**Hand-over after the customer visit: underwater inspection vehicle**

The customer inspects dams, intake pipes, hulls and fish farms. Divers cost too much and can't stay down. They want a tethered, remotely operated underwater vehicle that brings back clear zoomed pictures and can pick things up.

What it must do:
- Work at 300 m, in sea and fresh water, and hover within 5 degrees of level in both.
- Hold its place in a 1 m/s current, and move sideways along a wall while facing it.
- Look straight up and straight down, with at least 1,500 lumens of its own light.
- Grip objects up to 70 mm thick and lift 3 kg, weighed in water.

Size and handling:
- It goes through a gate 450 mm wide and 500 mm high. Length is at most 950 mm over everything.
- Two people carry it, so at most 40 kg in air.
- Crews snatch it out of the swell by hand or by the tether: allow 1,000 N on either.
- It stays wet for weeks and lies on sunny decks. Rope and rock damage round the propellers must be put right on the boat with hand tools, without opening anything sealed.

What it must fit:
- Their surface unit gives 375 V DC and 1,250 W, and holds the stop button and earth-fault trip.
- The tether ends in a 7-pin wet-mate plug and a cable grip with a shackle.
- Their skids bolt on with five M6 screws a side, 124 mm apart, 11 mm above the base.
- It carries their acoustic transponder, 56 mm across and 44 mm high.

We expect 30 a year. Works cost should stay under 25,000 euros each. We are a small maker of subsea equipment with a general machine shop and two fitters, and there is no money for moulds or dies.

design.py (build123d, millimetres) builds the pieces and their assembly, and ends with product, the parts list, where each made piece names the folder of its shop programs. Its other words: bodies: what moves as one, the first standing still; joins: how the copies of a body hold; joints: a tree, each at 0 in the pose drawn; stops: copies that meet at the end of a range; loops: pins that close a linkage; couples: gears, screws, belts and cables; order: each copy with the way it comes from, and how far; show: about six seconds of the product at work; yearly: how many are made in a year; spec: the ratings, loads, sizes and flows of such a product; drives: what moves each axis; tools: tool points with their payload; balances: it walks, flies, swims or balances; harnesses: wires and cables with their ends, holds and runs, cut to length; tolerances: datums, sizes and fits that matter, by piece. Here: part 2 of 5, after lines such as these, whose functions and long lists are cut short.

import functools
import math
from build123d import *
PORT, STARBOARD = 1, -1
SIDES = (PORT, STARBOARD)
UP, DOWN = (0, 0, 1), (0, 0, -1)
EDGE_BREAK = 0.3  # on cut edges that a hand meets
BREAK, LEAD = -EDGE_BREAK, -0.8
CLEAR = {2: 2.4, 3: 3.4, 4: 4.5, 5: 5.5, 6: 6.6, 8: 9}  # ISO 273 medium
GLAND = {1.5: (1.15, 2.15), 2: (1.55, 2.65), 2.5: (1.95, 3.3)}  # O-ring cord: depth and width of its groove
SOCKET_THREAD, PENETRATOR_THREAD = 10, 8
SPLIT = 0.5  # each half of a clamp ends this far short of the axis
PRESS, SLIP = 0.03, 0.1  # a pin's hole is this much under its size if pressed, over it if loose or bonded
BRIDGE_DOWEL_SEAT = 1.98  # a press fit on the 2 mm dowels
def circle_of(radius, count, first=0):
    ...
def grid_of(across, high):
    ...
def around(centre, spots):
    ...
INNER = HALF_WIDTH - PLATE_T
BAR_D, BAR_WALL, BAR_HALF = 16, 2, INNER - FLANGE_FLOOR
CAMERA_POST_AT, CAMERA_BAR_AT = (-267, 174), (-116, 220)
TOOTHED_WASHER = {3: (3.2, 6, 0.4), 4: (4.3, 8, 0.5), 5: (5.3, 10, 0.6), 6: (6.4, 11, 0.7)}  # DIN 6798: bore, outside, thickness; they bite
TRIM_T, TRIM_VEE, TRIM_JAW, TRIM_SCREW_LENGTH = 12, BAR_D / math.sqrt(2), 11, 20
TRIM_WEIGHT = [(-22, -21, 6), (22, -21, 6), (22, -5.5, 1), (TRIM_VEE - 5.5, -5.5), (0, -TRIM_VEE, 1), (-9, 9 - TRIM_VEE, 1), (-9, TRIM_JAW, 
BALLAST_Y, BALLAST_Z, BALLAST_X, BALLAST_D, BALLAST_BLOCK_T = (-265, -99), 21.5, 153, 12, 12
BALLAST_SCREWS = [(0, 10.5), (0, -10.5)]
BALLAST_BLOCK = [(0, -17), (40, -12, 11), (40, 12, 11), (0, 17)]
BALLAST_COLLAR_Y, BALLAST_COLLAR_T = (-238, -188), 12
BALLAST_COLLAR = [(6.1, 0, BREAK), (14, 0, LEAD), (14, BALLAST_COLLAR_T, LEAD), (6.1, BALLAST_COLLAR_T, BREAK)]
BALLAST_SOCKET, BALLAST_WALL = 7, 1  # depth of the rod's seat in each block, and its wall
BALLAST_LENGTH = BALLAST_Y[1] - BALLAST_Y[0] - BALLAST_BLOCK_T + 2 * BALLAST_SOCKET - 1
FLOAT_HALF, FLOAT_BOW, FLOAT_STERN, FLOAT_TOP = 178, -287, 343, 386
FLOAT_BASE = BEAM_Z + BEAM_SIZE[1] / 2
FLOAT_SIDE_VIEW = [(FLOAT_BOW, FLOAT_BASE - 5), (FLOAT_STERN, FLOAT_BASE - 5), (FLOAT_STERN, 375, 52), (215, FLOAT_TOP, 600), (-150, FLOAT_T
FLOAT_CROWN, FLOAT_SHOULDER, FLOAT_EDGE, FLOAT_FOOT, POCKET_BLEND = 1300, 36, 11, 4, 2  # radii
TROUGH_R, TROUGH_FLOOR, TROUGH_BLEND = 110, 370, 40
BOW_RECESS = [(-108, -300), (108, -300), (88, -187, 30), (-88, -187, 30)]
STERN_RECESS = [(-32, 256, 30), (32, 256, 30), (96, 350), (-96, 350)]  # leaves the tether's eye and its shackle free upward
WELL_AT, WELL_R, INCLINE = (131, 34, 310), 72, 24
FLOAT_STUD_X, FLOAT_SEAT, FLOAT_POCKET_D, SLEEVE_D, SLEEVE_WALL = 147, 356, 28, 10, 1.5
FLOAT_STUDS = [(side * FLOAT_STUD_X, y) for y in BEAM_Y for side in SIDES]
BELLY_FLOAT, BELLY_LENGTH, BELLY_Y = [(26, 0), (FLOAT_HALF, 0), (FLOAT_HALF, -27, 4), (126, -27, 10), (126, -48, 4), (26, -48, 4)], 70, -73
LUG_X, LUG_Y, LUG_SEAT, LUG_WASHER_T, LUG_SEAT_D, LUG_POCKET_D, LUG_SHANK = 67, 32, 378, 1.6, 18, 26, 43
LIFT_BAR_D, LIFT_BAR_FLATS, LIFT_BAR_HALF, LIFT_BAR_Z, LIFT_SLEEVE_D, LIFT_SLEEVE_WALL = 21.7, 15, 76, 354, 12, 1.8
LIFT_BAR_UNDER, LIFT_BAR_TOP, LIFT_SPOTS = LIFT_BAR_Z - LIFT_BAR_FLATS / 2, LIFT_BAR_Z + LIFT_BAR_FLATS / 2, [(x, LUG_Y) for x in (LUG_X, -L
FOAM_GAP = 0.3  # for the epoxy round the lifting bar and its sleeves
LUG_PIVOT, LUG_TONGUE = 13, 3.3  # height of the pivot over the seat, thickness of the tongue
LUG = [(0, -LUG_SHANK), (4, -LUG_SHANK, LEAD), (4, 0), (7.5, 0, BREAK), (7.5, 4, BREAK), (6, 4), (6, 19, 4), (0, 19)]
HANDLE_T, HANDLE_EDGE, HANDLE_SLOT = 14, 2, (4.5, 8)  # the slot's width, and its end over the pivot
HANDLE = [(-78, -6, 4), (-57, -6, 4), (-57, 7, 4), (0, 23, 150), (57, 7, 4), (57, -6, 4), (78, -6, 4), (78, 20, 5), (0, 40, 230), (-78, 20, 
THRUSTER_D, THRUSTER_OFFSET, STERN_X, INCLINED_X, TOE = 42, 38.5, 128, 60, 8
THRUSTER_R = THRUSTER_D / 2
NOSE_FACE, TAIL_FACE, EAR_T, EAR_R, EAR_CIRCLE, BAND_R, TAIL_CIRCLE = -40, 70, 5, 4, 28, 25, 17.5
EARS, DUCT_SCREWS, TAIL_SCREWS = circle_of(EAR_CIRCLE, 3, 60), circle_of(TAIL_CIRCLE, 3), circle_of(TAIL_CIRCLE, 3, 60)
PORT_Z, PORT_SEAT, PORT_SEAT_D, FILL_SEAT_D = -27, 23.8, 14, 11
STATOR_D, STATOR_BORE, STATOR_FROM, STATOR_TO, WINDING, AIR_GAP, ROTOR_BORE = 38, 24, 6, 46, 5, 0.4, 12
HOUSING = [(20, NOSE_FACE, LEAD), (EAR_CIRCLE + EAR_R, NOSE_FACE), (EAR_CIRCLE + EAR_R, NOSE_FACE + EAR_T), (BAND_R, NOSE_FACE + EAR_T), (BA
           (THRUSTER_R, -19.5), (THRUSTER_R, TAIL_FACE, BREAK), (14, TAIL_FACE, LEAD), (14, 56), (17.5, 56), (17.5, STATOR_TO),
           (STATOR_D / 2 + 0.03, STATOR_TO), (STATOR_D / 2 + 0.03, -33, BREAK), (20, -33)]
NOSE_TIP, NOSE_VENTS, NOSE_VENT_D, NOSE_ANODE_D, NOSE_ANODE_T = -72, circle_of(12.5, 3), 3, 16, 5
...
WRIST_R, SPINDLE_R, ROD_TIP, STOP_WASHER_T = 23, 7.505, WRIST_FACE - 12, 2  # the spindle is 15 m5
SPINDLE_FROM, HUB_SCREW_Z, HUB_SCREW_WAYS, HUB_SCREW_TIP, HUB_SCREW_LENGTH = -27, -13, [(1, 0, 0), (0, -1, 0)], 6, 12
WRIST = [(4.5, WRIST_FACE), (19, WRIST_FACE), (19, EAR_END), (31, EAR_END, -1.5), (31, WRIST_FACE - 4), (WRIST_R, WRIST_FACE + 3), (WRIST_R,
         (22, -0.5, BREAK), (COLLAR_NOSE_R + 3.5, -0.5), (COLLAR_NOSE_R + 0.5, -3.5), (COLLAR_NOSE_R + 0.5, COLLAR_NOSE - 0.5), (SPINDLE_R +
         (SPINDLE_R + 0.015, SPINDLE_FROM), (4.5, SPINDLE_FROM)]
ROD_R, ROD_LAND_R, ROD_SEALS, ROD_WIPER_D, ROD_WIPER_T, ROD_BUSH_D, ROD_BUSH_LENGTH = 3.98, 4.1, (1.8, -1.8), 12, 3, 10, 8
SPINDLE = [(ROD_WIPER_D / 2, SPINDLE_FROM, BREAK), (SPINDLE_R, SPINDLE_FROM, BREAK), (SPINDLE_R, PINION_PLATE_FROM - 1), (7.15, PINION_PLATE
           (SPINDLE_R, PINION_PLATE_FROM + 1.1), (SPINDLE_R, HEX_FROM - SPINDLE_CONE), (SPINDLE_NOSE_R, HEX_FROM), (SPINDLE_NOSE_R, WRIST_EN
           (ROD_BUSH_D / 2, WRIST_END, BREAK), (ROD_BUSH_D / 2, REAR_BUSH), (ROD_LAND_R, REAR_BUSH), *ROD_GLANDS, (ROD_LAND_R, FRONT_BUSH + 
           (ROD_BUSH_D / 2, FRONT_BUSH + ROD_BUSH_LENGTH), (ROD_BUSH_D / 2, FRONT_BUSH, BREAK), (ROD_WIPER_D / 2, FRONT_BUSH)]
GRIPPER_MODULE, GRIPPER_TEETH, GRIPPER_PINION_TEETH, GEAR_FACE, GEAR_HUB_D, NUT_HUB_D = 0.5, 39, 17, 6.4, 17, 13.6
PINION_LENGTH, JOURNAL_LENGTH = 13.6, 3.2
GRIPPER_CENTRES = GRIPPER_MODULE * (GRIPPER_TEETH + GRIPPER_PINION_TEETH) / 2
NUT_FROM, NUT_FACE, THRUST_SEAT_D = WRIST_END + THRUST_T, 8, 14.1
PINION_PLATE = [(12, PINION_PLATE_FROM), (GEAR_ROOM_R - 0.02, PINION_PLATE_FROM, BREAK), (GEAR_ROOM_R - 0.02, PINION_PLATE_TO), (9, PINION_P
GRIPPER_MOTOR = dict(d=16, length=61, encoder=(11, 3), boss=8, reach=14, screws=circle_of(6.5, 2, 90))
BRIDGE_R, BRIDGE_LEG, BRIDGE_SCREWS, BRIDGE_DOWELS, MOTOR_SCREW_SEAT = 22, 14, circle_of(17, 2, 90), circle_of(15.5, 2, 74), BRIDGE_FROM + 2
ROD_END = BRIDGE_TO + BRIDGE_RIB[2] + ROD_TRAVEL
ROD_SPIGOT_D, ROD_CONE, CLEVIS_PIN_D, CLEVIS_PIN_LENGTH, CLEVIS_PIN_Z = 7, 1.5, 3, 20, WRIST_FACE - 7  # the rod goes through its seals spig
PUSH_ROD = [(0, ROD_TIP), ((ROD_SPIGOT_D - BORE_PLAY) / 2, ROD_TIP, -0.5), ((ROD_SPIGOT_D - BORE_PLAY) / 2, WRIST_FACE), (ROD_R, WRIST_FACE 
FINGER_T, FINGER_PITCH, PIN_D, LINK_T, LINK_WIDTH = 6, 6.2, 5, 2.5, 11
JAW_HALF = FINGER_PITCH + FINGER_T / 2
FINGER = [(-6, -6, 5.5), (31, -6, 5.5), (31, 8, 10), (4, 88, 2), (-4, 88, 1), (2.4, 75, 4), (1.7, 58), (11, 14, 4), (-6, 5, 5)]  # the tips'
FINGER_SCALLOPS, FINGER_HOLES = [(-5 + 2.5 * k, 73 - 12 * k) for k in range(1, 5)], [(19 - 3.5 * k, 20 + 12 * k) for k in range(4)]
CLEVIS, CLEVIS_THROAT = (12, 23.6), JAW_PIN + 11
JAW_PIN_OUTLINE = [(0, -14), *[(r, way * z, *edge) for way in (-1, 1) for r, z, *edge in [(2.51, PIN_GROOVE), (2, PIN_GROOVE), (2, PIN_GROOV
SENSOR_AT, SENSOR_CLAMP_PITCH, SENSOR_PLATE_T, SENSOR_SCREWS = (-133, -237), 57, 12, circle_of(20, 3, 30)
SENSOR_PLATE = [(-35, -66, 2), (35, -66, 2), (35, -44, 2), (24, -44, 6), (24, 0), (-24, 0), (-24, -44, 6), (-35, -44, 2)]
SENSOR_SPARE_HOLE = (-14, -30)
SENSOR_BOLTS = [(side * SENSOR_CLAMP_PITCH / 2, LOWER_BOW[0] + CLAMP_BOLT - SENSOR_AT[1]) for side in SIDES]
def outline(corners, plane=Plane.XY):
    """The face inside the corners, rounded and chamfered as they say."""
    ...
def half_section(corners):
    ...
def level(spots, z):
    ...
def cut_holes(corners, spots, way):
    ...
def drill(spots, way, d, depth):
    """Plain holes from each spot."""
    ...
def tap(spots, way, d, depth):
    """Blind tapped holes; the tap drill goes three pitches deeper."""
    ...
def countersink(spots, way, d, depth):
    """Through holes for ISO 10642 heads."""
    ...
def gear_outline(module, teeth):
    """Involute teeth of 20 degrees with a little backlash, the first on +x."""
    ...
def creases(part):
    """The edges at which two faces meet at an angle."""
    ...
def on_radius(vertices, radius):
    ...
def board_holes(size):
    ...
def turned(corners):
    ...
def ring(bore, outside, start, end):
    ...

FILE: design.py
def make_trim_weight():
    """Its screw presses the bar into the vee."""
    with BuildPart() as weight:
        extrude(outline(TRIM_WEIGHT), TRIM_T, dir=UP)
        drill([(0, TRIM_JAW, TRIM_T / 2)], (0, 1, 0), 6, TRIM_SCREW_LENGTH)  # M6
    return weight.part


def make_ballast_block():
    with BuildPart() as block:
        extrude(outline(BALLAST_BLOCK), BALLAST_BLOCK_T / 2, both=True)
        drill([(INNER - BALLAST_X, 0, BALLAST_BLOCK_T / 2)], DOWN, BALLAST_D + 0.2, BALLAST_SOCKET)
        tap([(0, v, 0) for _, v in BALLAST_SCREWS], (1, 0, 0), 5, 15)
    return block.part


def make_ballast_rod():
    return ring(BALLAST_D - 2 * BALLAST_WALL, BALLAST_D, 0, BALLAST_LENGTH)


def make_ballast_collar():
    with BuildPart() as collar:
        revolve(half_section(BALLAST_COLLAR), Axis.Z)
        drill([(0, 0, BALLAST_COLLAR_T / 2)], (1, 0, 0), 4, 15)  # M4
    return collar.part


def well_plane(side):
    lean = math.radians(INCLINE)
    return Plane((side * WELL_AT[0], *WELL_AT[1:]), (side * math.cos(lean), 0, -math.sin(lean)), (side * math.sin(lean), 0, math.cos(lean)))


@functools.cache
def float_skin():
    with BuildPart() as skin:
        crown = Axis((0, 0, FLOAT_TOP - FLOAT_CROWN), (0, 1, 0))
        revolve(outline(FLOAT_SIDE_VIEW, Plane.YZ).rotate(crown, -15), crown, 30)
        with Locations((0, 0, FLOAT_BASE)):
            Box(2 * FLOAT_HALF, 900, 200, align=(Align.CENTER, Align.CENTER, Align.MIN), mode=Mode.INTERSECT)
        fillet([e for e in skin.edges() if abs(e.center().X) > FLOAT_HALF - 0.01 and e.center().Z > FLOAT_BASE + 1], FLOAT_SHOULDER)
        with BuildSketch(Plane((0, 0, TROUGH_FLOOR + TROUGH_R), UP, (0, 1, 0))):
            Circle(TROUGH_R)
        extrude(amount=400, both=True, mode=Mode.SUBTRACT)
        for recess in (BOW_RECESS, STERN_RECESS):
            extrude(outline(recess, Plane.XY.offset(FLOAT_BASE)), 200, dir=UP, mode=Mode.SUBTRACT)
        fillet([e for e in creases(skin.part) if abs(e.center().X) < LUG_X and e.center().Z > TROUGH_FLOOR and abs((e % 0.5).Y) > 0.95], TROUGH_BLEND)
        with BuildSketch(*[well_plane(side) for side in SIDES]):
            Circle(WELL_R)
        extrude(amount=110, both=True, mode=Mode.SUBTRACT)
        fillet([e for e in creases(skin.part) if e.center().Z > FLOAT_BASE + 1], FLOAT_EDGE)
        fillet(skin.faces().sort_by(Axis.Z)[0].edges(), FLOAT_FOOT)
        drill(level(FLOAT_STUDS, FLOAT_SEAT), UP, FLOAT_POCKET_D, 40)
        fillet([e for e in skin.edges(Select.LAST) if e.bounding_box().min.Z > FLOAT_SEAT + 1], POCKET_BLEND)
    return skin.part


def make_float():
    with BuildPart() as body:
        add(float_skin())
        drill(level(FLOAT_STUDS, FLOAT_SEAT), DOWN, SLEEVE_D + 0.2, 110)
        drill(level(LIFT_SPOTS[:2], LUG_SEAT - LUG_WASHER_T) + level(LIFT_SPOTS[2:], LIFT_BAR_Z), UP, LUG_SEAT_D, 30)
        drill(level(LIFT_SPOTS, LUG_SEAT), DOWN, LIFT_SLEEVE_D + FOAM_GAP, 130)
        drill(level(LIFT_SPOTS[:2], LIFT_BAR_UNDER + 3), DOWN, LUG_POCKET_D, 110)
        drill([(-WELL_AT[0], LUG_Y, LIFT_BAR_Z)], (1, 0, 0), LIFT_BAR_D + FOAM_GAP, 2 * WELL_AT[0])
    return body.part


def make_belly_float():
    with BuildPart() as block:
        extrude(outline(BELLY_FLOAT), BELLY_LENGTH / 2, both=True)
    return block.part


def make_lifting_bar():
    with BuildPart() as bar:
        Cylinder(LIFT_BAR_D / 2, 2 * LIFT_BAR_HALF, rotation=(0, 0, 90))
        Box(2 * LIFT_BAR_D, LIFT_BAR_FLATS, 2 * LIFT_BAR_HALF, mode=Mode.INTERSECT)
        drill([(0, -LIFT_BAR_FLATS / 2, x) for x, _ in LIFT_SPOTS], (0, 1, 0), CLEAR[8], LIFT_BAR_FLATS)
    return bar.part


def make_lifting_sleeve():
    return ring(LIFT_SLEEVE_D - 2 * LIFT_SLEEVE_WALL, LIFT_SLEEVE_D, 0, LIFT_BAR_UNDER - FLOAT_BASE)


def make_lug_sleeve():
    return ring(LIFT_SLEEVE_D - 2 * LIFT_SLEEVE_WALL, LIFT_SLEEVE_D, 0, LUG_SEAT - LUG_WASHER_T - LIFT_BAR_TOP)


def make_float_sleeve():
    return ring(SLEEVE_D - 2 * SLEEVE_WALL, SLEEVE_D, 0, FLOAT_SEAT - FLOAT_BASE)


def make_handle():
    with BuildPart() as handle:
        extrude(outline(HANDLE), HANDLE_T / 2, both=True)
        fillet(handle.edges().filter_by(Plane.XY), HANDLE_EDGE)
        with BuildSketch():
            with Locations([(side * LUG_X, 0) for side in SIDES]):
                SlotOverall(2 * HANDLE_SLOT[1], HANDLE_SLOT[0], rotation=90)
        extrude(amount=HANDLE_T, both=True, mode=Mode.SUBTRACT)
        for side in SIDES:
            drill([(side * LUG_X, 0, 0)], (side, 0, 0), CLEAR[5], 12)
            drill([(side * LUG_X, 0, 0)], (-side, 0, 0), 5, 12)  # M5
    return handle.part


def make_handle_lug():
    with BuildPart() as lug:
        revolve(half_section(LUG), Axis.Z)
        with Locations([(side * (LUG_TONGUE / 2 + 5), 0, 14) for side in SIDES]):
            Box(10, 20, 20, mode=Mode.SUBTRACT)
        drill([(-LUG_TONGUE, 0, LUG_PIVOT)], (1, 0, 0), 5.2, 2 * LUG_TONGUE)
    return lug.part


# ======== Thrusters
def eared_outline(radius):
    with BuildSketch() as sketch:
        Circle(radius)
        with PolarLocations(EAR_CIRCLE - EAR_R, 3, 60):
            SlotCenterToCenter(2 * EAR_R, 2 * EAR_R - 0.2)
        fillet(on_radius(sketch.vertices(), radius), 3.2)
    return sketch.sketch


def make_thruster_housing():
    with BuildPart() as housing:
        revolve(half_section(HOUSING), Axis.Z)
        extrude(eared_outline(BAND_R + 0.2), 100, both=True, mode=Mode.INTERSECT)
        drill(level(EARS, NOSE_FACE), UP, 3, EAR_T)  # M3
        tap(level(TAIL_SCREWS + DUCT_SCREWS, TAIL_FACE), DOWN, 3, 8)
        for way, thread, seat in ((1, PENETRATOR_THREAD, PORT_SEAT_D), (-1, 5, FILL_SEAT_D)):  # cable port and oil port
            drill([(way * PORT_SEAT, 0, PORT_Z)], (way, 0, 0), seat, 3)
            drill([(0, 0, PORT_Z)], (way, 0, 0), thread, BAND_R)
    return housing.part


def make_thruster_nose():
    with BuildPart() as nose:
        revolve(half_section(NOSE), Axis.Z)
        extrude(eared_outline(BAND_R + 0.2), 100, both=True, mode=Mode.INTERSECT)
        drill(level(EARS, NOSE_FACE), DOWN, CLEAR[3], EAR_T)
        drill(level(NOSE_VENTS, NOSE_TIP), UP, NOSE_VENT_D, 15)  # the sea enters, and the piston's depth is gauged, here
        drill([(0, 0, NOSE_TIP)], UP, 5, SPRING_SEAT - NOSE_TIP)  # M5
    return nose.part


def make_thruster_tail():
    with BuildPart() as tail:
        revolve(half_section(TAIL), Axis.Z)
        drill(level(TAIL_SCREWS + DUCT_SCREWS, TAIL_FACE), UP, CLEAR[3], TAIL_FLANGE - TAIL_FACE)
    return tail.part


def make_bearing_carrier():
    with BuildPart() as carrier:
        revolve(half_section(CARRIER), Axis.Z)
        drill(level(OIL_WAYS, NOSE_FACE), UP, OIL_WAY_D, 10)
    return carrier.part


def make_thruster_shaft():
    with BuildPart() as shaft:
        revolve(half_section(SHAFT), Axis.Z)
        drill([(-5, 0, DRIVE_PIN_Z)], (1, 0, 0), 3 - PRESS, 10)
    return shaft.part


def make_compensator_piston():
    return turned(PISTON)


def make_compensator_spring():
    return ring(SPRING_D - 2 * SPRING_WIRE, SPRING_D, 0, SPRING_FITTED)


def make_duct(end):
    with BuildPart() as strut:
        extrude(half_section(STRUT), DUCT_R, both=True)
        extrude(outline(STRUT_PLAN), end, dir=UP, mode=Mode.INTERSECT)
    with BuildPart() as duct:
        revolve(half_section([(57, DUCT_LIP, 1), (DUCT_R, DUCT_LIP, 1.5), (DUCT_R, DUCT_LIP + 6, 20), (DUCT_BORE_R + 2.5, end), (DUCT_BORE_R, end), (DUCT_BORE_R, DUCT_LIP + 5, 8)]), Axis.Z)
        with PolarLocations(0, 3, 60):
            add(strut.part)
        revolve(half_section(DUCT_HUB), Axis.Z)
        drill(level(DUCT_SCREWS, TAIL_FLANGE), UP, DUCT_SLEEVE_D + 2 * SLIP, DUCT_FOOT)
        with BuildSketch(Plane.XY.offset(TAIL_FLANGE + DUCT_FOOT)):
            with PolarLocations(19.5, 3):
                SlotCenterToCenter(8, HEAD_ROOM[0])  # room for its screws' heads
        extrude(amount=TAIL_END - TAIL_FLANGE, mode=Mode.SUBTRACT)
        with BuildSketch(Plane.XY.offset(TAIL_FLANGE)):
            with PolarLocations(TAIL_CIRCLE, 3, 60):
                Rectangle(10, HEAD_ROOM[0])  # and for those of the tail's own screws
        extrude(amount=HEAD_ROOM[1], mode=Mode.SUBTRACT)
    return duct.part


def make_stern_duct():
    return make_duct(STERN_DUCT_END)


def make_inclined_duct():
    return make_duct(INCLINED_DUCT_END)


def make_right_propeller():
    with BuildPart() as blade:
        for radius, chord, thickness in BLADE_SECTIONS:
            with BuildSketch(Plane((radius, 0, BLADE_Z), (0, 1, 0), (1, 0, 0))):
                Ellipse(chord / 2, thickness / 2, rotation=math.degrees(math.atan2(PROPELLER_PITCH, 2 * math.pi * radius)))
        loft()
        Cylinder(PROPELLER_R, 400, rotation=(0, 0, 180), mode=Mode.INTERSECT)
    with BuildPart() as propeller:
        revolve(half_section(PROPELLER_HUB).rotate(Axis.Z, 45), Axis.Z)
        with PolarLocations(0, BLADES):
            add(blade.part)
        fillet([edge for edge in propeller.edges().filter_by(GeomType.BSPLINE) if on_radius([edge @ 0.5], HUB_R)], BLADE_BLEND)
        with BuildSketch(Plane.XY.offset(PROPELLER_FROM)):
            Rectangle(3 * HUB_R, DRIVE_SLOT[0])
        extrude(amount=DRIVE_SLOT[1], mode=Mode.SUBTRACT)
    return propeller.part


def make_left_propeller():
    with BuildPart() as propeller:
        add(make_right_propeller())
        mirror(about=Plane.XZ, mode=Mode.REPLACE)
    return propeller.part


def bar_seat(skew):
    """Where the bar crosses under a saddle: x along the bar, z away from the thruster."""
    return Plane((0, -THRUSTER_OFFSET, 0), (math.cos(math.radians(skew)), 0, math.sin(math.radians(skew))), (0, -1, 0))


def make_saddle(skew):
    seat = bar_seat(skew)
    with BuildPart() as saddle:
        extrude(outline(SADDLE), SADDLE_LENGTH / 2, both=True)
        Cylinder(THRUSTER_R, SADDLE_LENGTH, mode=Mode.SUBTRACT)
        with Locations(seat):
            Cylinder(BAR_D / 2, 80, rotation=(0, 90, 0), mode=Mode.SUBTRACT)
        tap([(side * CAP_SCREW_X, -SPLIT, 0) for side in SIDES], (0, -1, 0), 4, 14)
        tap([seat.from_local_coords(spot) for spot in level(BAR_CAP_SCREWS, -SPLIT)], (0, 1, 0), 4, 10)
        drill([seat.origin], (0, 1, 0), SADDLE_PIN_D + SLIP, SADDLE_PIN_FLOOR)
    return saddle.part


def cap_notches():
    with BuildSketch(Plane.XZ.offset(-CAP_SEAT)) as sketch:
        with Locations([(side * (CAP_SCREW_X + 4), 0) for side in SIDES]):
            SlotCenterToCenter(8, 7.5)
    return sketch.sketch


def make_thruster_cap():
    with BuildPart() as cap:
        with BuildSketch():
            Circle(SADDLE_R)
            Circle(THRUSTER_R, mode=Mode.SUBTRACT)
            split(bisect_by=Plane((0, SPLIT, 0), z_dir=(0, 1, 0)))
        extrude(amount=CAP_LENGTH / 2, both=True)
        extrude(cap_notches(), SADDLE_R, dir=(0, 1, 0), mode=Mode.SUBTRACT)
        drill([(side * CAP_SCREW_X, CAP_SEAT, 0) for side in SIDES], (0, -1, 0), CLEAR[4], CAP_SEAT)
    return cap.part


def make_bar_cap():
    with BuildPart() as cap:
        with BuildSketch(Plane.XY.offset(SPLIT)):
            RectangleRounded(*BAR_CAP_SIZE)
        extrude(amount=BAR_CAP_TOP - SPLIT)
        Cylinder(BAR_D / 2, 40, rotation=(0, 90, 0), mode=Mode.SUBTRACT)
        drill(level(BAR_CAP_SCREWS, 0), UP, CLEAR[4], BAR_CAP_TOP)
    return cap.part


# ======== Camera and lamps
def port_outline(port):
    """A square with bulged sides."""
    corner, bulge = port["corner"], port["bulge"]
    return [c for (u, v), (a, b) in zip(circle_of(bulge, 4), circle_of(corner * math.sqrt(2), 4, 45)) for c in ((u, v, corner), (a, b, 3))]


def boss_top(z):
    return Plane((-BOSS_TOP, 0, z), (0, 1, 0), (-1, 0, 0))


def make_camera_tube():
    """One piece with its three bosses."""
    bosses = [outline(port_outline(port), boss_top(z)).face() for _, port, z in CAMERA_PORTS]
    depth, width = GLAND[2]
    with BuildPart() as tube:
        revolve(half_section(CAMERA_TUBE), Axis.Z)
        extrude(bosses, BOSS_TOP / 2, dir=(1, 0, 0))
        Cylinder(CAMERA_RELIEF_R, 2 * CAMERA_SEAT_FROM, mode=Mode.SUBTRACT)
        fillet([edge for edge in creases(tube.part) if on_radius([edge @ 0.5], CAMERA_R) and abs((edge @ 0.5).Z) < CAMERA_SEAT_FROM], BOSS_BLEND)
        chamfer(tube.faces().filter_by(Plane.YZ).group_by(Axis.X)[0].edges(), EDGE_BREAK)
        for _, port, z in CAMERA_PORTS:
            top = boss_top(z)
            drill([top.origin], (1, 0, 0), port["bore"], BOSS_TOP - LED_SEAT if z else BOSS_TOP)
            tap([top.from_local_coords(spot) for spot in grid_of(port["screws"], port["screws"])], (1, 0, 0), 3, BEZEL_THREAD)
            with BuildSketch(top):
                Circle(port["ring"] / 2 + width)
                Circle(port["ring"] / 2, mode=Mode.SUBTRACT)
            extrude(amount=-depth, mode=Mode.SUBTRACT)
        for side in SIDES:
            drill([(-LED_SEAT, 0, side * LIGHT_PORT_Z)], (1, 0, 0), WIRE_WAY_D, 10)
            drill([(-LED_SEAT, u, side * LIGHT_PORT_Z) for u, _ in LED_SCREWS], (1, 0, 0), 3, 10)  # M3
            tap(level(CAMERA_CAP_SCREWS, side * CAMERA_HALF), (0, 0, -side), 3, 8)
    return tube.part


def make_bezel(port):
    with BuildPart() as bezel:
        extrude(outline(port_outline(port)), BEZEL_T, dir=UP)
        drill([(0, 0, 0)], UP, port["window"] + 0.4, WINDOW_T + GASKET_ROOM)
        drill([(0, 0, 0)], UP, port["aperture"], BEZEL_T)
        drill([(0, 0, 0)], UP, port["window"] + 2 * CUSHION_ROOM, SLIT[1])
        for turn in (0, 90):
            Box(100, SLIT[0], 2 * SLIT[1], rotation=(0, 0, turn), mode=Mode.SUBTRACT)
        countersink(level(grid_of(port["screws"], port["screws"]), BEZEL_T), DOWN, 3, BEZEL_T)
    return bezel.part


def window_outline(port):
    return [(0, 0), (port["window"] / 2, 0, BREAK), (port["window"] / 2, WINDOW_T, BREAK), (0, WINDOW_T)]


def make_window(port):
    return turned(window_outline(port))


def make_gasket(port):
    return ring(port["aperture"] - 5, port["window"], 0, GASKET_T)


def make_camera_cap():
    with BuildPart() as cap:
        revolve(half_section(CAMERA_CAP), Axis.Z)
        countersink(level(CAMERA_CAP_SCREWS, CAMERA_CAP_T), DOWN, 3, CAMERA_CAP_T)
        add(ring(2 * CAMERA_HUB_R, 2 * CAP_POCKET_R, CAMERA_CAP_INSIDE, CAP_POCKET_FLOOR), mode=Mode.SUBTRACT)
        tap(level(STANDOFFS, CAP_POCKET_FLOOR), UP, 3, 7)
    return cap.part


def lamp_frame(side):
    dip = math.radians(LAMP_DIP)
    return Plane((side * LAMP_AT[0], *LAMP_AT[1:]), (1, 0, 0), (0, math.cos(dip), math.sin(dip))).location


def lamp_fixings():
    """The lamp saddle's screws on the end plate."""
    spots = [(lamp_frame(PORT) * Pos(0, 0, LAMP_CLAMP + u)).position for u, _ in LAMP_SADDLE_SCREWS]
    return [(spot.Y - CAMERA_AT[0], spot.Z - CAMERA_AT[1]) for spot in spots]


def make_camera_end_plate():
    post, bar = around((-CAMERA_AT[0], -CAMERA_AT[1]), [CAMERA_POST_AT, CAMERA_BAR_AT])
    arm = outline(END_PLATE_ARM)
    with BuildPart() as plate:
        with BuildSketch() as sketch:
            Circle(CAMERA_R)
            add(arm)
            fillet([v for v in on_radius(sketch.vertices(), CAMERA_R) if v.Y > 0.1], 8)
        extrude(amount=END_PLATE_T)
        drill([(0, 0, 0)], UP, BAR_D, END_PLATE_T)
        drill(level([bar], 0), UP, CAMERA_BAR_D + 0.3, END_PLATE_T)
        drill(level(TRUNNION_SCREWS + lamp_fixings(), 0), UP, CLEAR[4], END_PLATE_T)
        drill(level([*around(post, CLAMP_FIXINGS), KEEPER_SCREW], 0), UP, 4, END_PLATE_T)  # M4
    return plate.part


def make_trunnion():
    with BuildPart() as trunnion:
        revolve(half_section(TRUNNION), Axis.Z)
        drill(level(TRUNNION_SCREWS, 0), DOWN, 4, 5)  # M4
        with Locations((0, TRUNNION_FLAT, TRUNNION_END)):
            Box(BAR_D, 2, TRUNNION_FLAT_LENGTH, align=(Align.CENTER, Align.MIN, Align.MIN), mode=Mode.SUBTRACT)  # holds the gear
    return trunnion.part


def flatted_bore(radius, flat, play, way=(1, 0, 0)):
    """Takes a shaft of that radius with a flat toward way."""
    with BuildSketch() as bore:
        Circle(radius + play)
        split(bisect_by=Plane((0, 0, 0), z_dir=way).offset(flat + play), keep=Keep.BOTTOM)
    return bore.sketch


def tilt_gear_bore():
    return flatted_bore(TRUNNION_SEAT_R, TRUNNION_FLAT, BORE_PLAY, (0, 1, 0))


def make_tilt_gear():
    with BuildPart() as gear:
        extrude(gear_outline(TILT_MODULE, TILT_TEETH), TILT_FACE, dir=UP)
        Cylinder(TILT_HUB[0] / 2, TILT_HUB[1], align=(Align.CENTER, Align.CENTER, Align.MAX))
        extrude(tilt_gear_bore(), TILT_HUB[1], both=True, mode=Mode.SUBTRACT)
        drill([(0, STOP_PIN_R, 0)], UP, STOP_PIN_D + SLIP, TILT_FACE)
        drill([(0, 0, -TILT_HUB[1] / 2)], (0, 1, 0), 4, TILT_HUB[0])  # M4
    return gear.part


def pinion_bore():
    return flatted_bore(MOTOR_SHAFT_D / 2, MOTOR_FLAT, PINION_FLOAT)


def make_tilt_pinion():
    with BuildPart() as pinion:
        extrude(gear_outline(TILT_MODULE, TILT_PINION_TEETH), TILT_PINION_FACE, dir=UP)
        with Locations((0, 0, TILT_PINION_FACE / 2)):
            Cylinder(PINION_HUB_D / 2, TILT_PINION_FACE + 2 * TILT_SHOULDER)
            Cylinder(JOURNAL_D / 2, TILT_PINION_FACE + 2 * (TILT_SHOULDER + TILT_JOURNAL))
        extrude(pinion_bore(), 2 * TILT_PINION_FACE, both=True, mode=Mode.SUBTRACT)
    return pinion.part


def make_tilt_plate():
    with BuildPart() as plate:
        extrude(outline(TILT_BRIDGE), PINION_BUSH_LENGTH, dir=UP)
        for spots, d in (([(0, 0)], PINION_BUSH_D), (TILT_BRIDGE_SCREWS, CLEAR[3]), (TILT_BRIDGE_DOWELS, BRIDGE_DOWEL_SEAT), (TILT_MOTOR["screws"][1:], CLEAR[4])):
            drill(level(spots, 0), UP, d, PINION_BUSH_LENGTH)
    return plate.part


def make_tilt_bridge():
    height = TILT_BRIDGE_LEG + PINION_BUSH_LENGTH
    with BuildPart() as bridge:
        extrude(outline(TILT_BRIDGE), height, dir=UP)
        Box(30, TILT_BRIDGE_SPAN, 2 * TILT_BRIDGE_LEG, mode=Mode.SUBTRACT)
        drill([(0, 0, 0)], UP, PINION_BUSH_D, height)
        drill(level(TILT_BRIDGE_DOWELS, 0), UP, 2 + PRESS, 5)
        drill(level(TILT_BRIDGE_SCREWS, 0), UP, 3, height)  # M3
    return bridge.part


def tray_floor_holes():
    """(x, z) of the zoom block's screws and of the board's."""
    return ZOOM_SCREWS, around((0, CAMERA_BOARD_Z), board_holes(CAMERA_BOARD))

def tray_wall():
    wall = outline(TRAY_WALL)
    with BuildSketch() as sketch:
        add(wall)
        for spots, d in ((STANDOFFS + around((TILT_CENTRES, 0), TILT_BRIDGE_SCREWS), CLEAR[3]), (around((TILT_CENTRES, 0), TILT_MOTOR["screws"]), CLEAR[2])):
            with Locations(spots):
                Circle(d / 2, mode=Mode.SUBTRACT)
        with BuildLine(mode=Mode.PRIVATE):
            path = CenterArc((0, 0), STOP_PIN_R, 90 - STOP_SLOT_ARC / 2, STOP_SLOT_ARC)
        SlotArc(path, STOP_SLOT_WIDTH, mode=Mode.SUBTRACT)
    return sketch.sketch


def make_camera_tray():
    outer = TRAY_BEND + TRAY_T
    side_view = [(TRAY_FLOOR, TRAY_END), (TRAY_FLOOR, TRAY_START, outer), (TRAY_FLOOR + outer + 1, TRAY_START), (TRAY_FLOOR + outer + 1, TRAY_START + TRAY_T),
                 (TRAY_FLOOR + TRAY_T, TRAY_START + TRAY_T, TRAY_BEND), (TRAY_FLOOR + TRAY_T, TRAY_END)]
    with BuildPart() as tray:
        extrude(outline(side_view, Plane.YZ), TRAY_HALF, both=True)
        extrude(Plane.XY.offset(TRAY_START) * tray_wall(), TRAY_T, dir=UP)
        for spots, d in (([(0, 0)], TILT_MOTOR["boss"]), (TILT_BRIDGE_DOWELS, 2)):  # reamed in one jig, they line the motor up with the bushes
            drill(level(around((TILT_CENTRES, 0), spots), TRAY_START), UP, d + PRESS, TRAY_T)
        for spots, d in zip(tray_floor_holes(), (CLEAR[3], CLINCH_D)):
            drill([(x, TRAY_FLOOR, z) for x, z in spots], (0, 1, 0), d, TRAY_T)
    return tray.part


def make_camera_bar():
    with BuildPart() as bar:
        Cylinder(CAMERA_BAR_D / 2, 2 * INNER)
        for side in SIDES:
            tap([(0, 0, side * INNER)], (0, 0, -side), 5, 10)
    return bar.part


def make_camera_post():
    with BuildPart() as post:
        revolve(half_section(CAMERA_POST), Axis.Z)
        tap([(0, 0, 0)], UP, 5, 10)
    return post.part


def clamp_half(way, lug):
    """Half of a hinged clamp, on the side way of the split; its knuckle is half as thick."""
    tangent = -way * math.degrees(math.acos((BAR_D / 2 + KNUCKLE_R) / -KNUCKLE[0]))
    slope = [*circle_of(-BAR_D / 2, 1, tangent), *around(KNUCKLE, circle_of(KNUCKLE_R, 1, tangent))]
    throat, web = outline([(0, 0), *slope, (0, -way * CLAMP_R)]), outline([KNUCKLE, *slope])
    with BuildPart() as half:
        with BuildSketch() as sketch:
            Circle(CLAMP_R)
            with Locations((lug[0] / 2, 0)):
                Rectangle(lug[0], 2 * CLAMP_LUG[1])
            if way > 0:
                with Locations(((CLAMP_POST[0] + lug[0]) / 2, 0)):
                    Rectangle(lug[0] - CLAMP_POST[0], 2 * lug[1])
            fillet([v for v in on_radius(sketch.vertices(), CLAMP_R) if way * v.Y > 1], 3.2)
            split(bisect_by=Plane((0, way * SPLIT, 0), z_dir=(0, way, 0)))
            with Locations(KNUCKLE):
                Circle(KNUCKLE_R)
            fillet([v for v in on_radius(sketch.vertices(), CLAMP_R) if v.X < 0], 3.2)
            add(web)
            add(throat, mode=Mode.SUBTRACT)
            Circle(BAR_D / 2, mode=Mode.SUBTRACT)
        extrude(amount=CLAMP_T / 2, both=True)
        drill([(*KNUCKLE, -way * 0.1)], (0, 0, way), KNUCKLE_ROOM, CLAMP_T)
        drill([(*KNUCKLE, -CLAMP_T)], UP, 4.2, 2 * CLAMP_T)
        drill([(CLAMP_BOLT, 0, 0)], (0, way, 0), CLEAR[4], lug[1])
    return half.part


def make_clamp_body():
    with BuildPart() as body:
        add(clamp_half(1, CLAMP_POST[1:]))
        drill(level(CLAMP_FIXINGS, -CLAMP_T / 2), UP, CLEAR[4], CLAMP_T)
    return body.part


def make_clamp_cap():
    return clamp_half(-1, CLAMP_LUG)


def make_lamp_body():
    with BuildPart() as body:
        revolve(half_section(LAMP_BODY), Axis.Z)
        drill([(0, 0, LAMP_SEAM)], UP, LAMP_THREAD, 11)
        drill([(0, 0, LAMP_END)], DOWN, PENETRATOR_THREAD, 7)
        tap(level(LED_SCREWS, LAMP_FLOOR), UP, 3, 5.5)
    return body.part


def make_lamp_head():
    with BuildPart() as head:
        revolve(half_section(LAMP_HEAD), Axis.Z)
        drill([(0, 0, 0)], UP, LAMP_RING_THREAD, LAMP_RING_DEPTH)
        drill([(LAMP_R, 0, LAMP_HEAD_PIN_Z)], (-1, 0, 0), PIN_HOLE_D, 2)
    return head.part


def make_lamp_ring():
    with BuildPart() as bezel:
        revolve(half_section(LAMP_RING), Axis.Z)
        drill(level(LAMP_RING_PINS, 0), UP, LAMP_RING_PIN_D, 1.2)
    return bezel.part


def make_lamp_window():
    return turned(LAMP_WINDOW)


def flute_path():
    with BuildLine() as path:
        FilletPolyline(*FLUTE_PATH, radius=FLUTE_BEND)
    return path.wire()


def make_lamp_reflector():
    path = flute_path()
    with BuildPart() as flute:
        with BuildSketch(Plane(path @ 0, (0, 1, 0), path % 0)):
            Circle(FLUTE_D / 2)
        sweep(path=path)
    with BuildPart() as reflector:
        revolve(half_section(REFLECTOR).rotate(Axis.Z, 180 / REFLECTOR_FLUTES), Axis.Z)
        with PolarLocations(0, REFLECTOR_FLUTES):
            add(flute.part, mode=Mode.SUBTRACT)
    return reflector.part


def make_lamp_saddle():
    back = END_PLATE_X + END_PLATE_T - LAMP_AT[0]
    with BuildPart() as saddle:
        with BuildSketch(Plane.XY.offset(back)):
            RectangleRounded(*BAR_CAP_SIZE)
        extrude(amount=-back - SPLIT)
        Cylinder(BAR_D / 2, 40, rotation=(0, 90, 0), mode=Mode.SUBTRACT)
        tap(level(BAR_CAP_SCREWS, -SPLIT), DOWN, 4, 10)
        tap(level(LAMP_SADDLE_SCREWS, back), UP, 4, 7.5)
    return saddle.part


# ======== Electronics can
def socket_seat(row, z, radius=SOCKET_SEAT):
    """On the can's wall: z outward, x round the can over its top."""
    return Rot(0, 0, row) * Plane((radius, 0, z), (0, 1, 0), (1, 0, 0)).location


def make_can_tube():
    with BuildPart() as tube:
        revolve(half_section(CAN_TUBE).rotate(Axis.Z, 270), Axis.Z)
        for socket, seat_d, size in [*[(socket, SOCKET_SEAT_D, SOCKET_THREAD) for socket in CAN_SOCKETS], (TETHER_SOCKET, TETHER_SEAT_D, TETHER_THREAD)]:
            seat = Plane(socket_seat(*socket))
            drill([seat.origin], seat.z_dir, seat_d, 2)
            drill([seat.origin], -seat.z_dir, size, 8)
        tap(level([BOND_SCREW], -CAN_HALF), UP, 3, 7)
    return tube.part


def make_port_cover():
    with BuildPart() as cover:
        revolve(half_section(COVER), Axis.Z)
        with BuildSketch() as sketch:
            Circle(COVER_R)
            for x, y in TIE_RODS + COVER_SCREWS:
                SlotCenterPoint((0.85 * x, 0.85 * y), (x, y), 2 * COVER_EAR_R)
            fillet([v for v in on_radius(sketch.vertices(), COVER_R) if abs(v.Y) > 1], 3.5)
        extrude(amount=20, both=True, mode=Mode.INTERSECT)
        flange_faces = cover.faces().filter_by(Plane.XY).filter_by_position(Axis.Z, -EDGE_BREAK, COVER_T + EDGE_BREAK)
        chamfer([edge for face in flange_faces for edge in face.outer_wire().edges()], EDGE_BREAK)
        drill(level(TIE_RODS + COVER_SCREWS, 0), UP, CLEAR[5], COVER_T)
        drill([(0, 0, COVER_T)], DOWN, SOCKET_THREAD, 9)
        cut_holes([(0, 0), (DOWEL_HOLE / 2 + DOWEL_CONE, 0), (DOWEL_HOLE / 2, DOWEL_CONE), (DOWEL_HOLE / 2, 7), (0, 7)],
                  [(Rot(0, 0, CHASSIS_ROLL) * Pos(x, y, COVER_INSIDE)).position for x, y in CHASSIS_PINS], UP)
    return cover.part


def make_starboard_cover():
    with BuildPart() as cover:
        add(make_port_cover())
        mirror(about=Plane.YZ, mode=Mode.REPLACE)
        tap(level([EARTH_STUD], COVER_INSIDE), UP, 4, 8)
        drill(level([BOND_SCREW], 0), UP, CLEAR[3], COVER_T)
    return cover.part


def make_port_can_foot():
    with BuildPart() as foot:
        extrude(outline(FOOT, Plane.XY.offset(FOOT_FROM)), INNER - CAN_HALF - FOOT_FROM, dir=UP)
        Cylinder(CAN_R + 0.3, 100, mode=Mode.SUBTRACT)
        with Locations((0, FOOT_STEP, 0)):
            Box(100, 30, 30, align=(Align.CENTER, Align.MIN, Align.MIN), mode=Mode.SUBTRACT)
        drill(level(COVER_SCREWS, 0), DOWN, 5, -FOOT_FROM)  # M5
        tap(level(FOOT_SCREWS, INNER - CAN_HALF), DOWN, 5, 10)
    return foot.part


def make_starboard_can_foot():
    with BuildPart() as foot:
        add(make_port_can_foot())
        mirror(about=Plane.YZ, mode=Mode.REPLACE)
    return foot.part


def chassis_bosses():
    return [*[spot for side in SIDES for spot in around((side * DRIVE_BOARD_X, 0), board_holes(DRIVE_BOARD))], *board_holes(CONTROL_BOARD)]


def make_electronics_tray():
    """Lies along x, with the boards on its bosses and the converter underneath."""
    with BuildPart() as tray:
        with BuildSketch():
            Rectangle(2 * CHASSIS_HALF, CHASSIS_WIDTH)
            with Locations([(side * (CHASSIS_NOTCH[0] + 25), 0) for side in SIDES]):
                RectangleRounded(50, CHASSIS_NOTCH[1], 8, mode=Mode.SUBTRACT)  # the wires' way round each end
        extrude(amount=CHASSIS_T)
        extrude(outline([*CHASSIS_EDGE, *[(-y, z) for y, z in CHASSIS_EDGE[::-1]]], Plane.YZ), CHASSIS_HALF, both=True, mode=Mode.INTERSECT)
        with BuildSketch(Plane.XY.offset(CHASSIS_T)):
            inner, outer = CONTROL_BOARD[0] / 2 - BOARD_MARGIN, DRIVE_BOARD_X - DRIVE_BOARD[0] / 2 + BOARD_MARGIN
            with Locations(grid_of(inner + outer, CONTROL_BOARD[1] - 2 * BOARD_MARGIN)):
                SlotCenterToCenter(outer - inner, CHASSIS_BOSS_D)
            with Locations([spot for spot in chassis_bosses() if abs(spot[0]) > DRIVE_BOARD_X]):
                Circle(CHASSIS_BOSS_D / 2)
        extrude(amount=BOARD_LIFT)
        drill(level(chassis_bosses() + CONVERTER_SCREWS, 0), UP, 3, CHASSIS_T + BOARD_LIFT)  # M3
        for side in SIDES:
            drill([(side * CHASSIS_HALF, y, CHASSIS_T / 2) for y, _ in CHASSIS_PINS], (-side, 0, 0), 4 - PRESS, 8)
    return tray.part


# ======== Gripper
def make_gripper_collar():
    with BuildPart() as collar:
        revolve(half_section(COLLAR), Axis.Z)
        tap(level(MOUNT_SCREWS, COLLAR_T), DOWN, 3, 7)
        tap(level(BRIDGE_SCREWS, PINION_PLATE_FROM - 0.1), DOWN, 3, 7)
        drill([(-COLLAR_R, 0, COLLAR_PIN_Z)], (1, 0, 0), PIN_HOLE_D, 3)
    return collar.part


def make_gripper_barrel():
    with BuildPart() as barrel:
        revolve(half_section(BARREL), Axis.Z)
        drill([(0, 0, BARREL_END)], DOWN, SOCKET_THREAD, 8)
    return barrel.part


def mount_outline():
    foot = outline(MOUNT_FOOT)
    with BuildSketch() as sketch:
        Circle(COLLAR_R)
        add(foot)
        fillet([v for v in on_radius(sketch.vertices(), COLLAR_R) if v.Y < -1], 6)
    return sketch.sketch


def make_gripper_mount():
    with BuildPart() as mount:
        extrude(Plane.XY.offset(MOUNT_END) * mount_outline(), MOUNT_END - COLLAR_T - 0.2, dir=DOWN)
        drill([(0, 0, 0)], UP, 2 * BARREL_R + 0.2, MOUNT_END)
        drill([(0, 0, COLLAR_T)], UP, 53.2, 3)  # traps the barrel's flange
        extrude(outline(MOUNT_STEP, Plane.XY.offset(MOUNT_RING_END)), MOUNT_END, dir=UP, mode=Mode.SUBTRACT)
        _, y, z = GRIPPER_BAR
        with BuildSketch(Plane.YZ):
            with Locations((y, z - 5)):
                SlotCenterToCenter(10, BAR_D, rotation=90)
        extrude(amount=70, both=True, mode=Mode.SUBTRACT)
        drill(level(MOUNT_SCREWS, 0), UP, CLEAR[3], MOUNT_END)
        drill(level(MOUNT_CAP_SCREWS, 0), UP, 5, MOUNT_END)  # M5
    return mount.part


def make_gripper_mount_cap():
    with BuildPart() as cap:
        extrude(outline(MOUNT_CAP, Plane.XY.offset(MOUNT_CAP_FROM)), COLLAR_T - SPLIT - MOUNT_CAP_FROM, dir=UP)
        with Locations(GRIPPER_BAR):
            Cylinder(BAR_D / 2, 140, rotation=(0, 90, 0), mode=Mode.SUBTRACT)
        drill(level(MOUNT_CAP_SCREWS, 0), UP, CLEAR[5], COLLAR_T)
    return cap.part


def wrist_outline():
    with BuildSketch() as sketch:
        Circle(WRIST_R + 0.2)
        Rectangle(70, 2 * JAW_HALF)
        fillet(on_radius(sketch.vertices(), WRIST_R + 0.2), 5.5)
    return sketch.sketch


def make_wrist():
    with BuildPart() as wrist:
        revolve(half_section(WRIST).rotate(Axis.Z, 90), Axis.Z)
        extrude(wrist_outline(), 60, both=True, mode=Mode.INTERSECT)
        with Locations([(0, side * (JAW_HALF + 20), WRIST_FACE) for side in SIDES]):
            Box(80, 40, 20, align=(Align.CENTER, Align.CENTER, Align.MAX), mode=Mode.SUBTRACT)  # leaves the two ears
        for way in HUB_SCREW_WAYS:
            drill([(0, 0, HUB_SCREW_Z)], way, 5, WRIST_R)  # M5
        drill([(side * JAW_ARM, -JAW_HALF, EAR_PIN) for side in SIDES], (0, 1, 0), PIN_D, 2 * JAW_HALF)
    return wrist.part


def make_wrist_spindle():
    with BuildPart() as spindle:
        revolve(half_section(SPINDLE).rotate(Axis.Z, 90), Axis.Z)
        with BuildSketch(Plane.XY.offset(HEX_FROM)):
            Circle(WRIST_HEX)
            RegularPolygon(WRIST_HEX / 2 - 0.05, 6, major_radius=False, mode=Mode.SUBTRACT)
        extrude(amount=WRIST_END - HEX_FROM, mode=Mode.SUBTRACT)
        for way in HUB_SCREW_WAYS:
            drill([Vector(0, 0, HUB_SCREW_Z) + Vector(way) * HUB_SCREW_TIP], way, 5 + SLIP, 2)  # takes the set screw's point
    return spindle.part


def make_wrist_gear():
    hub = GEAR_FROM - HEX_FROM
    with BuildPart() as gear:
        extrude(gear_outline(GRIPPER_MODULE, GRIPPER_TEETH), GEAR_FACE, dir=UP)
        Cylinder(GEAR_HUB_D / 2, hub, align=(Align.CENTER, Align.CENTER, Align.MAX))
        with BuildSketch():
            RegularPolygon(WRIST_HEX / 2, 6, major_radius=False)
        extrude(amount=GEAR_FACE, both=True, mode=Mode.SUBTRACT)
        drill([(0, 0, WRIST_END - GEAR_FROM - 0.1)], UP, THRUST_SEAT_D, THRUST_T)
    return gear.part


def make_nut_gear():
    with BuildPart() as gear:
        extrude(gear_outline(GRIPPER_MODULE, GRIPPER_TEETH), GEAR_FACE, dir=UP)
        Cylinder(NUT_HUB_D / 2, NUT_FACE, align=(Align.CENTER, Align.CENTER, Align.MIN))
        Hole(ROD_D / 2)  # lead screw thread
    return gear.part


def make_gripper_pinion():
    with BuildPart() as pinion:
        extrude(gear_outline(GRIPPER_MODULE, GRIPPER_PINION_TEETH), GEAR_FACE, dir=UP)
        Cylinder(PINION_HUB_D / 2, PINION_LENGTH, align=(Align.CENTER, Align.CENTER, Align.MIN))
        with Locations((0, 0, PINION_LENGTH / 2)):
            Cylinder(JOURNAL_D / 2, PINION_LENGTH + 2 * JOURNAL_LENGTH)
        extrude(pinion_bore(), PINION_LENGTH + JOURNAL_LENGTH, both=True, mode=Mode.SUBTRACT)
    return pinion.part


def make_pinion_plate():
    """Clamps the wrist's bearings and carries the pinions' front bushes."""
    with BuildPart() as plate:
        revolve(half_section(PINION_PLATE), Axis.Z)
        for spots, d in ((circle_of(GRIPPER_CENTRES, 2), PINION_BUSH_D), (BRIDGE_SCREWS, CLEAR[3]), (BRIDGE_DOWELS, BRIDGE_DOWEL_SEAT)):
            drill(level(spots, PINION_PLATE_TO), DOWN, d, PINION_PLATE_TO - PINION_PLATE_FROM)
    return plate.part


def make_motor_bridge():
    motors = circle_of(GRIPPER_CENTRES, 2)
    screws = [spot for motor in motors for spot in around(motor, GRIPPER_MOTOR["screws"])]
    with BuildPart() as bridge:
        with BuildSketch(Plane.XY.offset(BRIDGE_FROM)):
            Circle(BRIDGE_R)
        extrude(amount=BRIDGE_TO - BRIDGE_FROM)
        with BuildSketch(Plane.XY.offset(PINION_PLATE_TO)):
            Circle(GEAR_ROOM_R - 0.03)
            Circle(12.5, mode=Mode.SUBTRACT)
            Rectangle(BRIDGE_LEG, 2 * BRIDGE_R + 2, mode=Mode.INTERSECT)
        extrude(amount=BRIDGE_FROM - PINION_PLATE_TO)
        with BuildSketch(Plane.XY.offset(BRIDGE_TO)):
            RectangleRounded(*BRIDGE_RIB[:2], 3)  # backs the thrust bearing, between the motors
        extrude(amount=BRIDGE_RIB[2])
        drill([(0, 0, NUT_FROM + NUT_FACE + THRUST_T)], DOWN, THRUST_SEAT_D, 6)
        drill([(0, 0, BRIDGE_FROM)], UP, ROD_D + 0.2, 10)
        drill(level(motors, BRIDGE_TO), DOWN, GRIPPER_MOTOR["boss"] + 0.1, 2)
        drill(level(motors, BRIDGE_TO), DOWN, PINION_BUSH_D, 6)
        drill(level(screws, BRIDGE_TO), DOWN, CLEAR[2], 6)
        drill(level(screws, MOTOR_SCREW_SEAT), DOWN, 4.2, 3)
        drill(level(BRIDGE_SCREWS, BRIDGE_TO), DOWN, CLEAR[3], 30)
        drill(level(BRIDGE_DOWELS, PINION_PLATE_TO), UP, 2 + PRESS, 5)
    return bridge.part


def make_push_rod():
    with BuildPart() as rod:
        revolve(half_section(PUSH_ROD), Axis.Z)
        tap([(0, 0, ROD_END)], DOWN, 3, 6.5)
        drill([(0, -ROD_R, CLEVIS_PIN_Z)], (0, 1, 0), CLEVIS_PIN_D + PRESS, ROD_D)
    return rod.part


def make_clevis():
    width, height = CLEVIS
    with BuildPart() as clevis:
        with BuildSketch(Plane.XZ):
            with Locations((0, JAW_PIN)):
                Circle(width / 2)
                Rectangle(width, WRIST_FACE - JAW_PIN, align=(Align.CENTER, Align.MIN))
                Circle(PIN_D / 2, mode=Mode.SUBTRACT)
        extrude(amount=height / 2, both=True)
        with Locations((0, 0, CLEVIS_THROAT)):
            Box(width, 2 * JAW_HALF + 0.4, 20, align=(Align.CENTER, Align.CENTER, Align.MAX), mode=Mode.SUBTRACT)
        drill([(0, 0, WRIST_FACE)], DOWN, ROD_SPIGOT_D, WRIST_FACE - CLEVIS_THROAT)
        drill([(0, -height / 2, CLEVIS_PIN_Z)], (0, 1, 0), CLEVIS_PIN_D - PRESS, height)
    return clevis.part


def make_jaw_finger():
    with BuildPart() as finger:
        extrude(outline(FINGER), FINGER_T / 2, both=True)
        for spots, d in ((FINGER_SCALLOPS, 11), (FINGER_HOLES, 4), ([(0, 0)], PIN_D + SLIP), ([(JAW_ARM, 0)], PIN_D)):
            drill(level(spots, -FINGER_T / 2), UP, d, FINGER_T)
    return finger.part


def make_finger_spacer():
    return ring(PIN_D + 0.1, 10, -FINGER_PITCH / 2, FINGER_PITCH / 2)


def make_jaw_link():
    with BuildPart() as link:
        with BuildSketch():
            SlotCenterToCenter(EAR_PIN - JAW_PIN, LINK_WIDTH)
            with GridLocations(EAR_PIN - JAW_PIN, 0, 2, 1):
                Circle(PIN_D / 2 + 0.1, mode=Mode.SUBTRACT)
        extrude(amount=LINK_T)
    return link.part


def make_link_pin():
    return turned(JAW_PIN_OUTLINE)


def make_transponder_plate():
    neck = outline(SENSOR_PLATE)
    with BuildPart() as plate:
        with BuildSketch() as sketch:
            Circle(30)
            add(neck)
            fillet([v for v in on_radius(sketch.vertices(), 30) if v.Y < -1], 6)
            with Locations(*SENSOR_BOLTS, *SENSOR_SCREWS, SENSOR_SPARE_HOLE):
                Circle(CLEAR[4] / 2, mode=Mode.SUBTRACT)
        extrude(amount=SENSOR_PLATE_T)
    return plate.part


# ======== Standard parts and bought units
CAP_HEAD = {2: (3.8, 1.5), 3: (5.5, 2.5), 4: (7, 3), 5: (8.5, 4), 6: (10, 5), 8: (13, 6)}  # ISO 4762: head, key
BUTTON_HEAD = {3: (5.7, 2), 4: (7.6, 2.5), 5: (9.5, 3), 6: (10.5, 4)}  # ISO 7380: head, key
LOCK_NUT = {4: (7, 3.2, 5), 5: (8, 4.7, 6.2), 6: (10, 5.2, 7), 8: (13, 6.8, 9)}  # ISO 10511: across flats, hexagon, overall
PENETRATOR_STUB, PUSH_IN_STUB, PENETRATOR_TIP, ELBOW_HEIGHT, ELBOW_TIP = 4.5, 6, 20, 8, 22
ELBOW_END = (*circle_of(ELBOW_TIP, 1, PENETRATOR_AIM)[0], ELBOW_HEIGHT)
SOCKET_STUB, PLUG_FROM, PLUG_TIP, ANGLED_PLUG_HEIGHT, ANGLED_PLUG_TIP, TETHER_PLUG_TIP, TERMINATION_TIP = 6, 5, 36, 26, 16, 62, -55
SOCKET_NECK = (-SOCKET_RAISE, SOCKET_RING_T - SOCKET_RAISE)


def make_screw(standard, d, length):
    shank = [(0, -length), (d / 2, -length, -0.12 * d)]
    if standard == "ISO4762":
        (head, key), top = CAP_HEAD[d], d
        corners = [(d / 2, 0), (head / 2, 0), (head / 2, top, -0.1 * d), (0, top)]
    elif standard == "ISO7380":
        (head, key), top = BUTTON_HEAD[d], 0.55 * d
        corners = [(d / 2, 0), (head / 2, 0), (head / 2, 0.15 * top), (0.41 * head, 0.7 * top, 0.5 * d), (0.23 * head, top), (0, top)]
    elif standard == "ISO10642":
        key, top = BUTTON_HEAD[d][1], 0
        corners = [(d / 2, -0.62 * d), (1.12 * d, 0), (0, 0)]
    else:
        key, top = d / 2 if standard == "ISO4026" else 0, 0
        corners = [(d / 2, 0, -0.1 * d), (0, 0)]
    with BuildPart() as screw:
        revolve(half_section(shank + corners), Axis.Z)
        if key:
            with BuildSketch(Plane.XY.offset(top)):
                RegularPolygon(key / 2, 6, major_radius=False)
            extrude(amount=-0.4 * d, mode=Mode.SUBTRACT)
    return screw.part


def hexagon_fitting(corners, flats, start, end, bore=0):
    """A turned body with a hexagon between two heights."""
    with BuildPart() as fitting:
        with BuildSketch(Plane.XY.offset(start)):
            RegularPolygon(flats / 2, 6, major_radius=False)
        extrude(amount=end - start)
        revolve(half_section(corners), Axis.Z)
        if bore:
            Hole(bore / 2)
    return fitting.part


def make_lock_nut(d):
    flats, hexagon, height = LOCK_NUT[d]
    return hexagon_fitting([(0, 0), (0.47 * flats, 0), (0.47 * flats, height, 1), (0, height)], flats, 0, hexagon, d)


def make_nut(d):
    flats, hexagon, _ = LOCK_NUT[d]
    return hexagon_fitting([(0, 0), (d / 2, 0), (d / 2, hexagon), (0, hexagon)], flats, 0, hexagon, d)


def make_o_ring(bore, cord):
    with BuildPart() as seal:
        Torus((bore + cord) / 2, cord / 2)
    return seal.part


def make_dowel(d, length):
    return turned([(0, 0), (d / 2, 0, -0.1 * d), (d / 2, length, -0.1 * d), (0, length)])


def make_toothed_washer(d):
    bore, outside, thickness = TOOTHED_WASHER[d]
    return ring(bore, outside, 0, thickness)


def make_eye_bolt():
    """It swivels round its M8 screw; the tether's cable grip is shackled to it."""
    with BuildPart() as bolt:
        revolve(half_section([(0, -13), (4, -13, LEAD), (4, 0), (10, 0), (10, 6), (6.5, 6), (6.5, 12, LEAD), (0, 12)]), Axis.Z)
        with Locations((0, 0, 18)):
            Torus(14, 4, rotation=(90, 0, 0))
    return bolt.part


def make_washer_screw(d, length):
    """ISO 10644: a cap screw whose washer is captive."""
    with BuildPart() as screw:
        Cylinder(d, d / 5, align=(Align.CENTER, Align.CENTER, Align.MIN))
        with Locations((0, 0, d / 5)):
            add(make_screw("ISO4762", d, length))
    return screw.part


def make_cross_head_screw(d, length):
    """ISO 7046."""
    head = 0.92 * d
    with BuildPart() as screw:
        revolve(half_section([(0, -length), (d / 2, -length, -0.12 * d), (d / 2, d / 2 - head), (head, 0), (0, 0)]), Axis.Z)
        for plane in (Plane.XZ, Plane.YZ):
            extrude(outline([(-d / 2, 0), (0, -0.6 * d), (d / 2, 0)], plane), 0.12 * d, both=True, mode=Mode.SUBTRACT)
    return screw.part


def make_circlip(groove, outside, thickness, gap):
    with BuildPart() as clip:
        with BuildSketch():
            Circle(outside / 2)
            Circle(groove / 2, mode=Mode.SUBTRACT)
            Rectangle(gap, outside, align=(Align.CENTER, Align.MIN), mode=Mode.SUBTRACT)
        extrude(amount=thickness)
    return clip.part


def make_stator():
    outer, inner = STATOR_D / 2, STATOR_BORE / 2
    with BuildPart() as stator:
        revolve(half_section([(inner, STATOR_FROM), (inner + 1, STATOR_FROM), (inner + 1, STATOR_FROM - WINDING, 1), (outer - 2, STATOR_FROM - WINDING, 1), (outer - 2, STATOR_FROM),
                              (outer, STATOR_FROM), (outer, STATOR_TO, BREAK), (outer - 2, STATOR_TO), (outer - 2, STATOR_TO + WINDING, 1), (inner + 1, STATOR_TO + WINDING, 1),
                              (inner + 1, STATOR_TO), (inner, STATOR_TO)]), Axis.Z)
        with PolarLocations(inner, 9):
            Box(1.6, 1.5, 2 * STATOR_TO, mode=Mode.SUBTRACT)  # slot mouths
    return stator.part
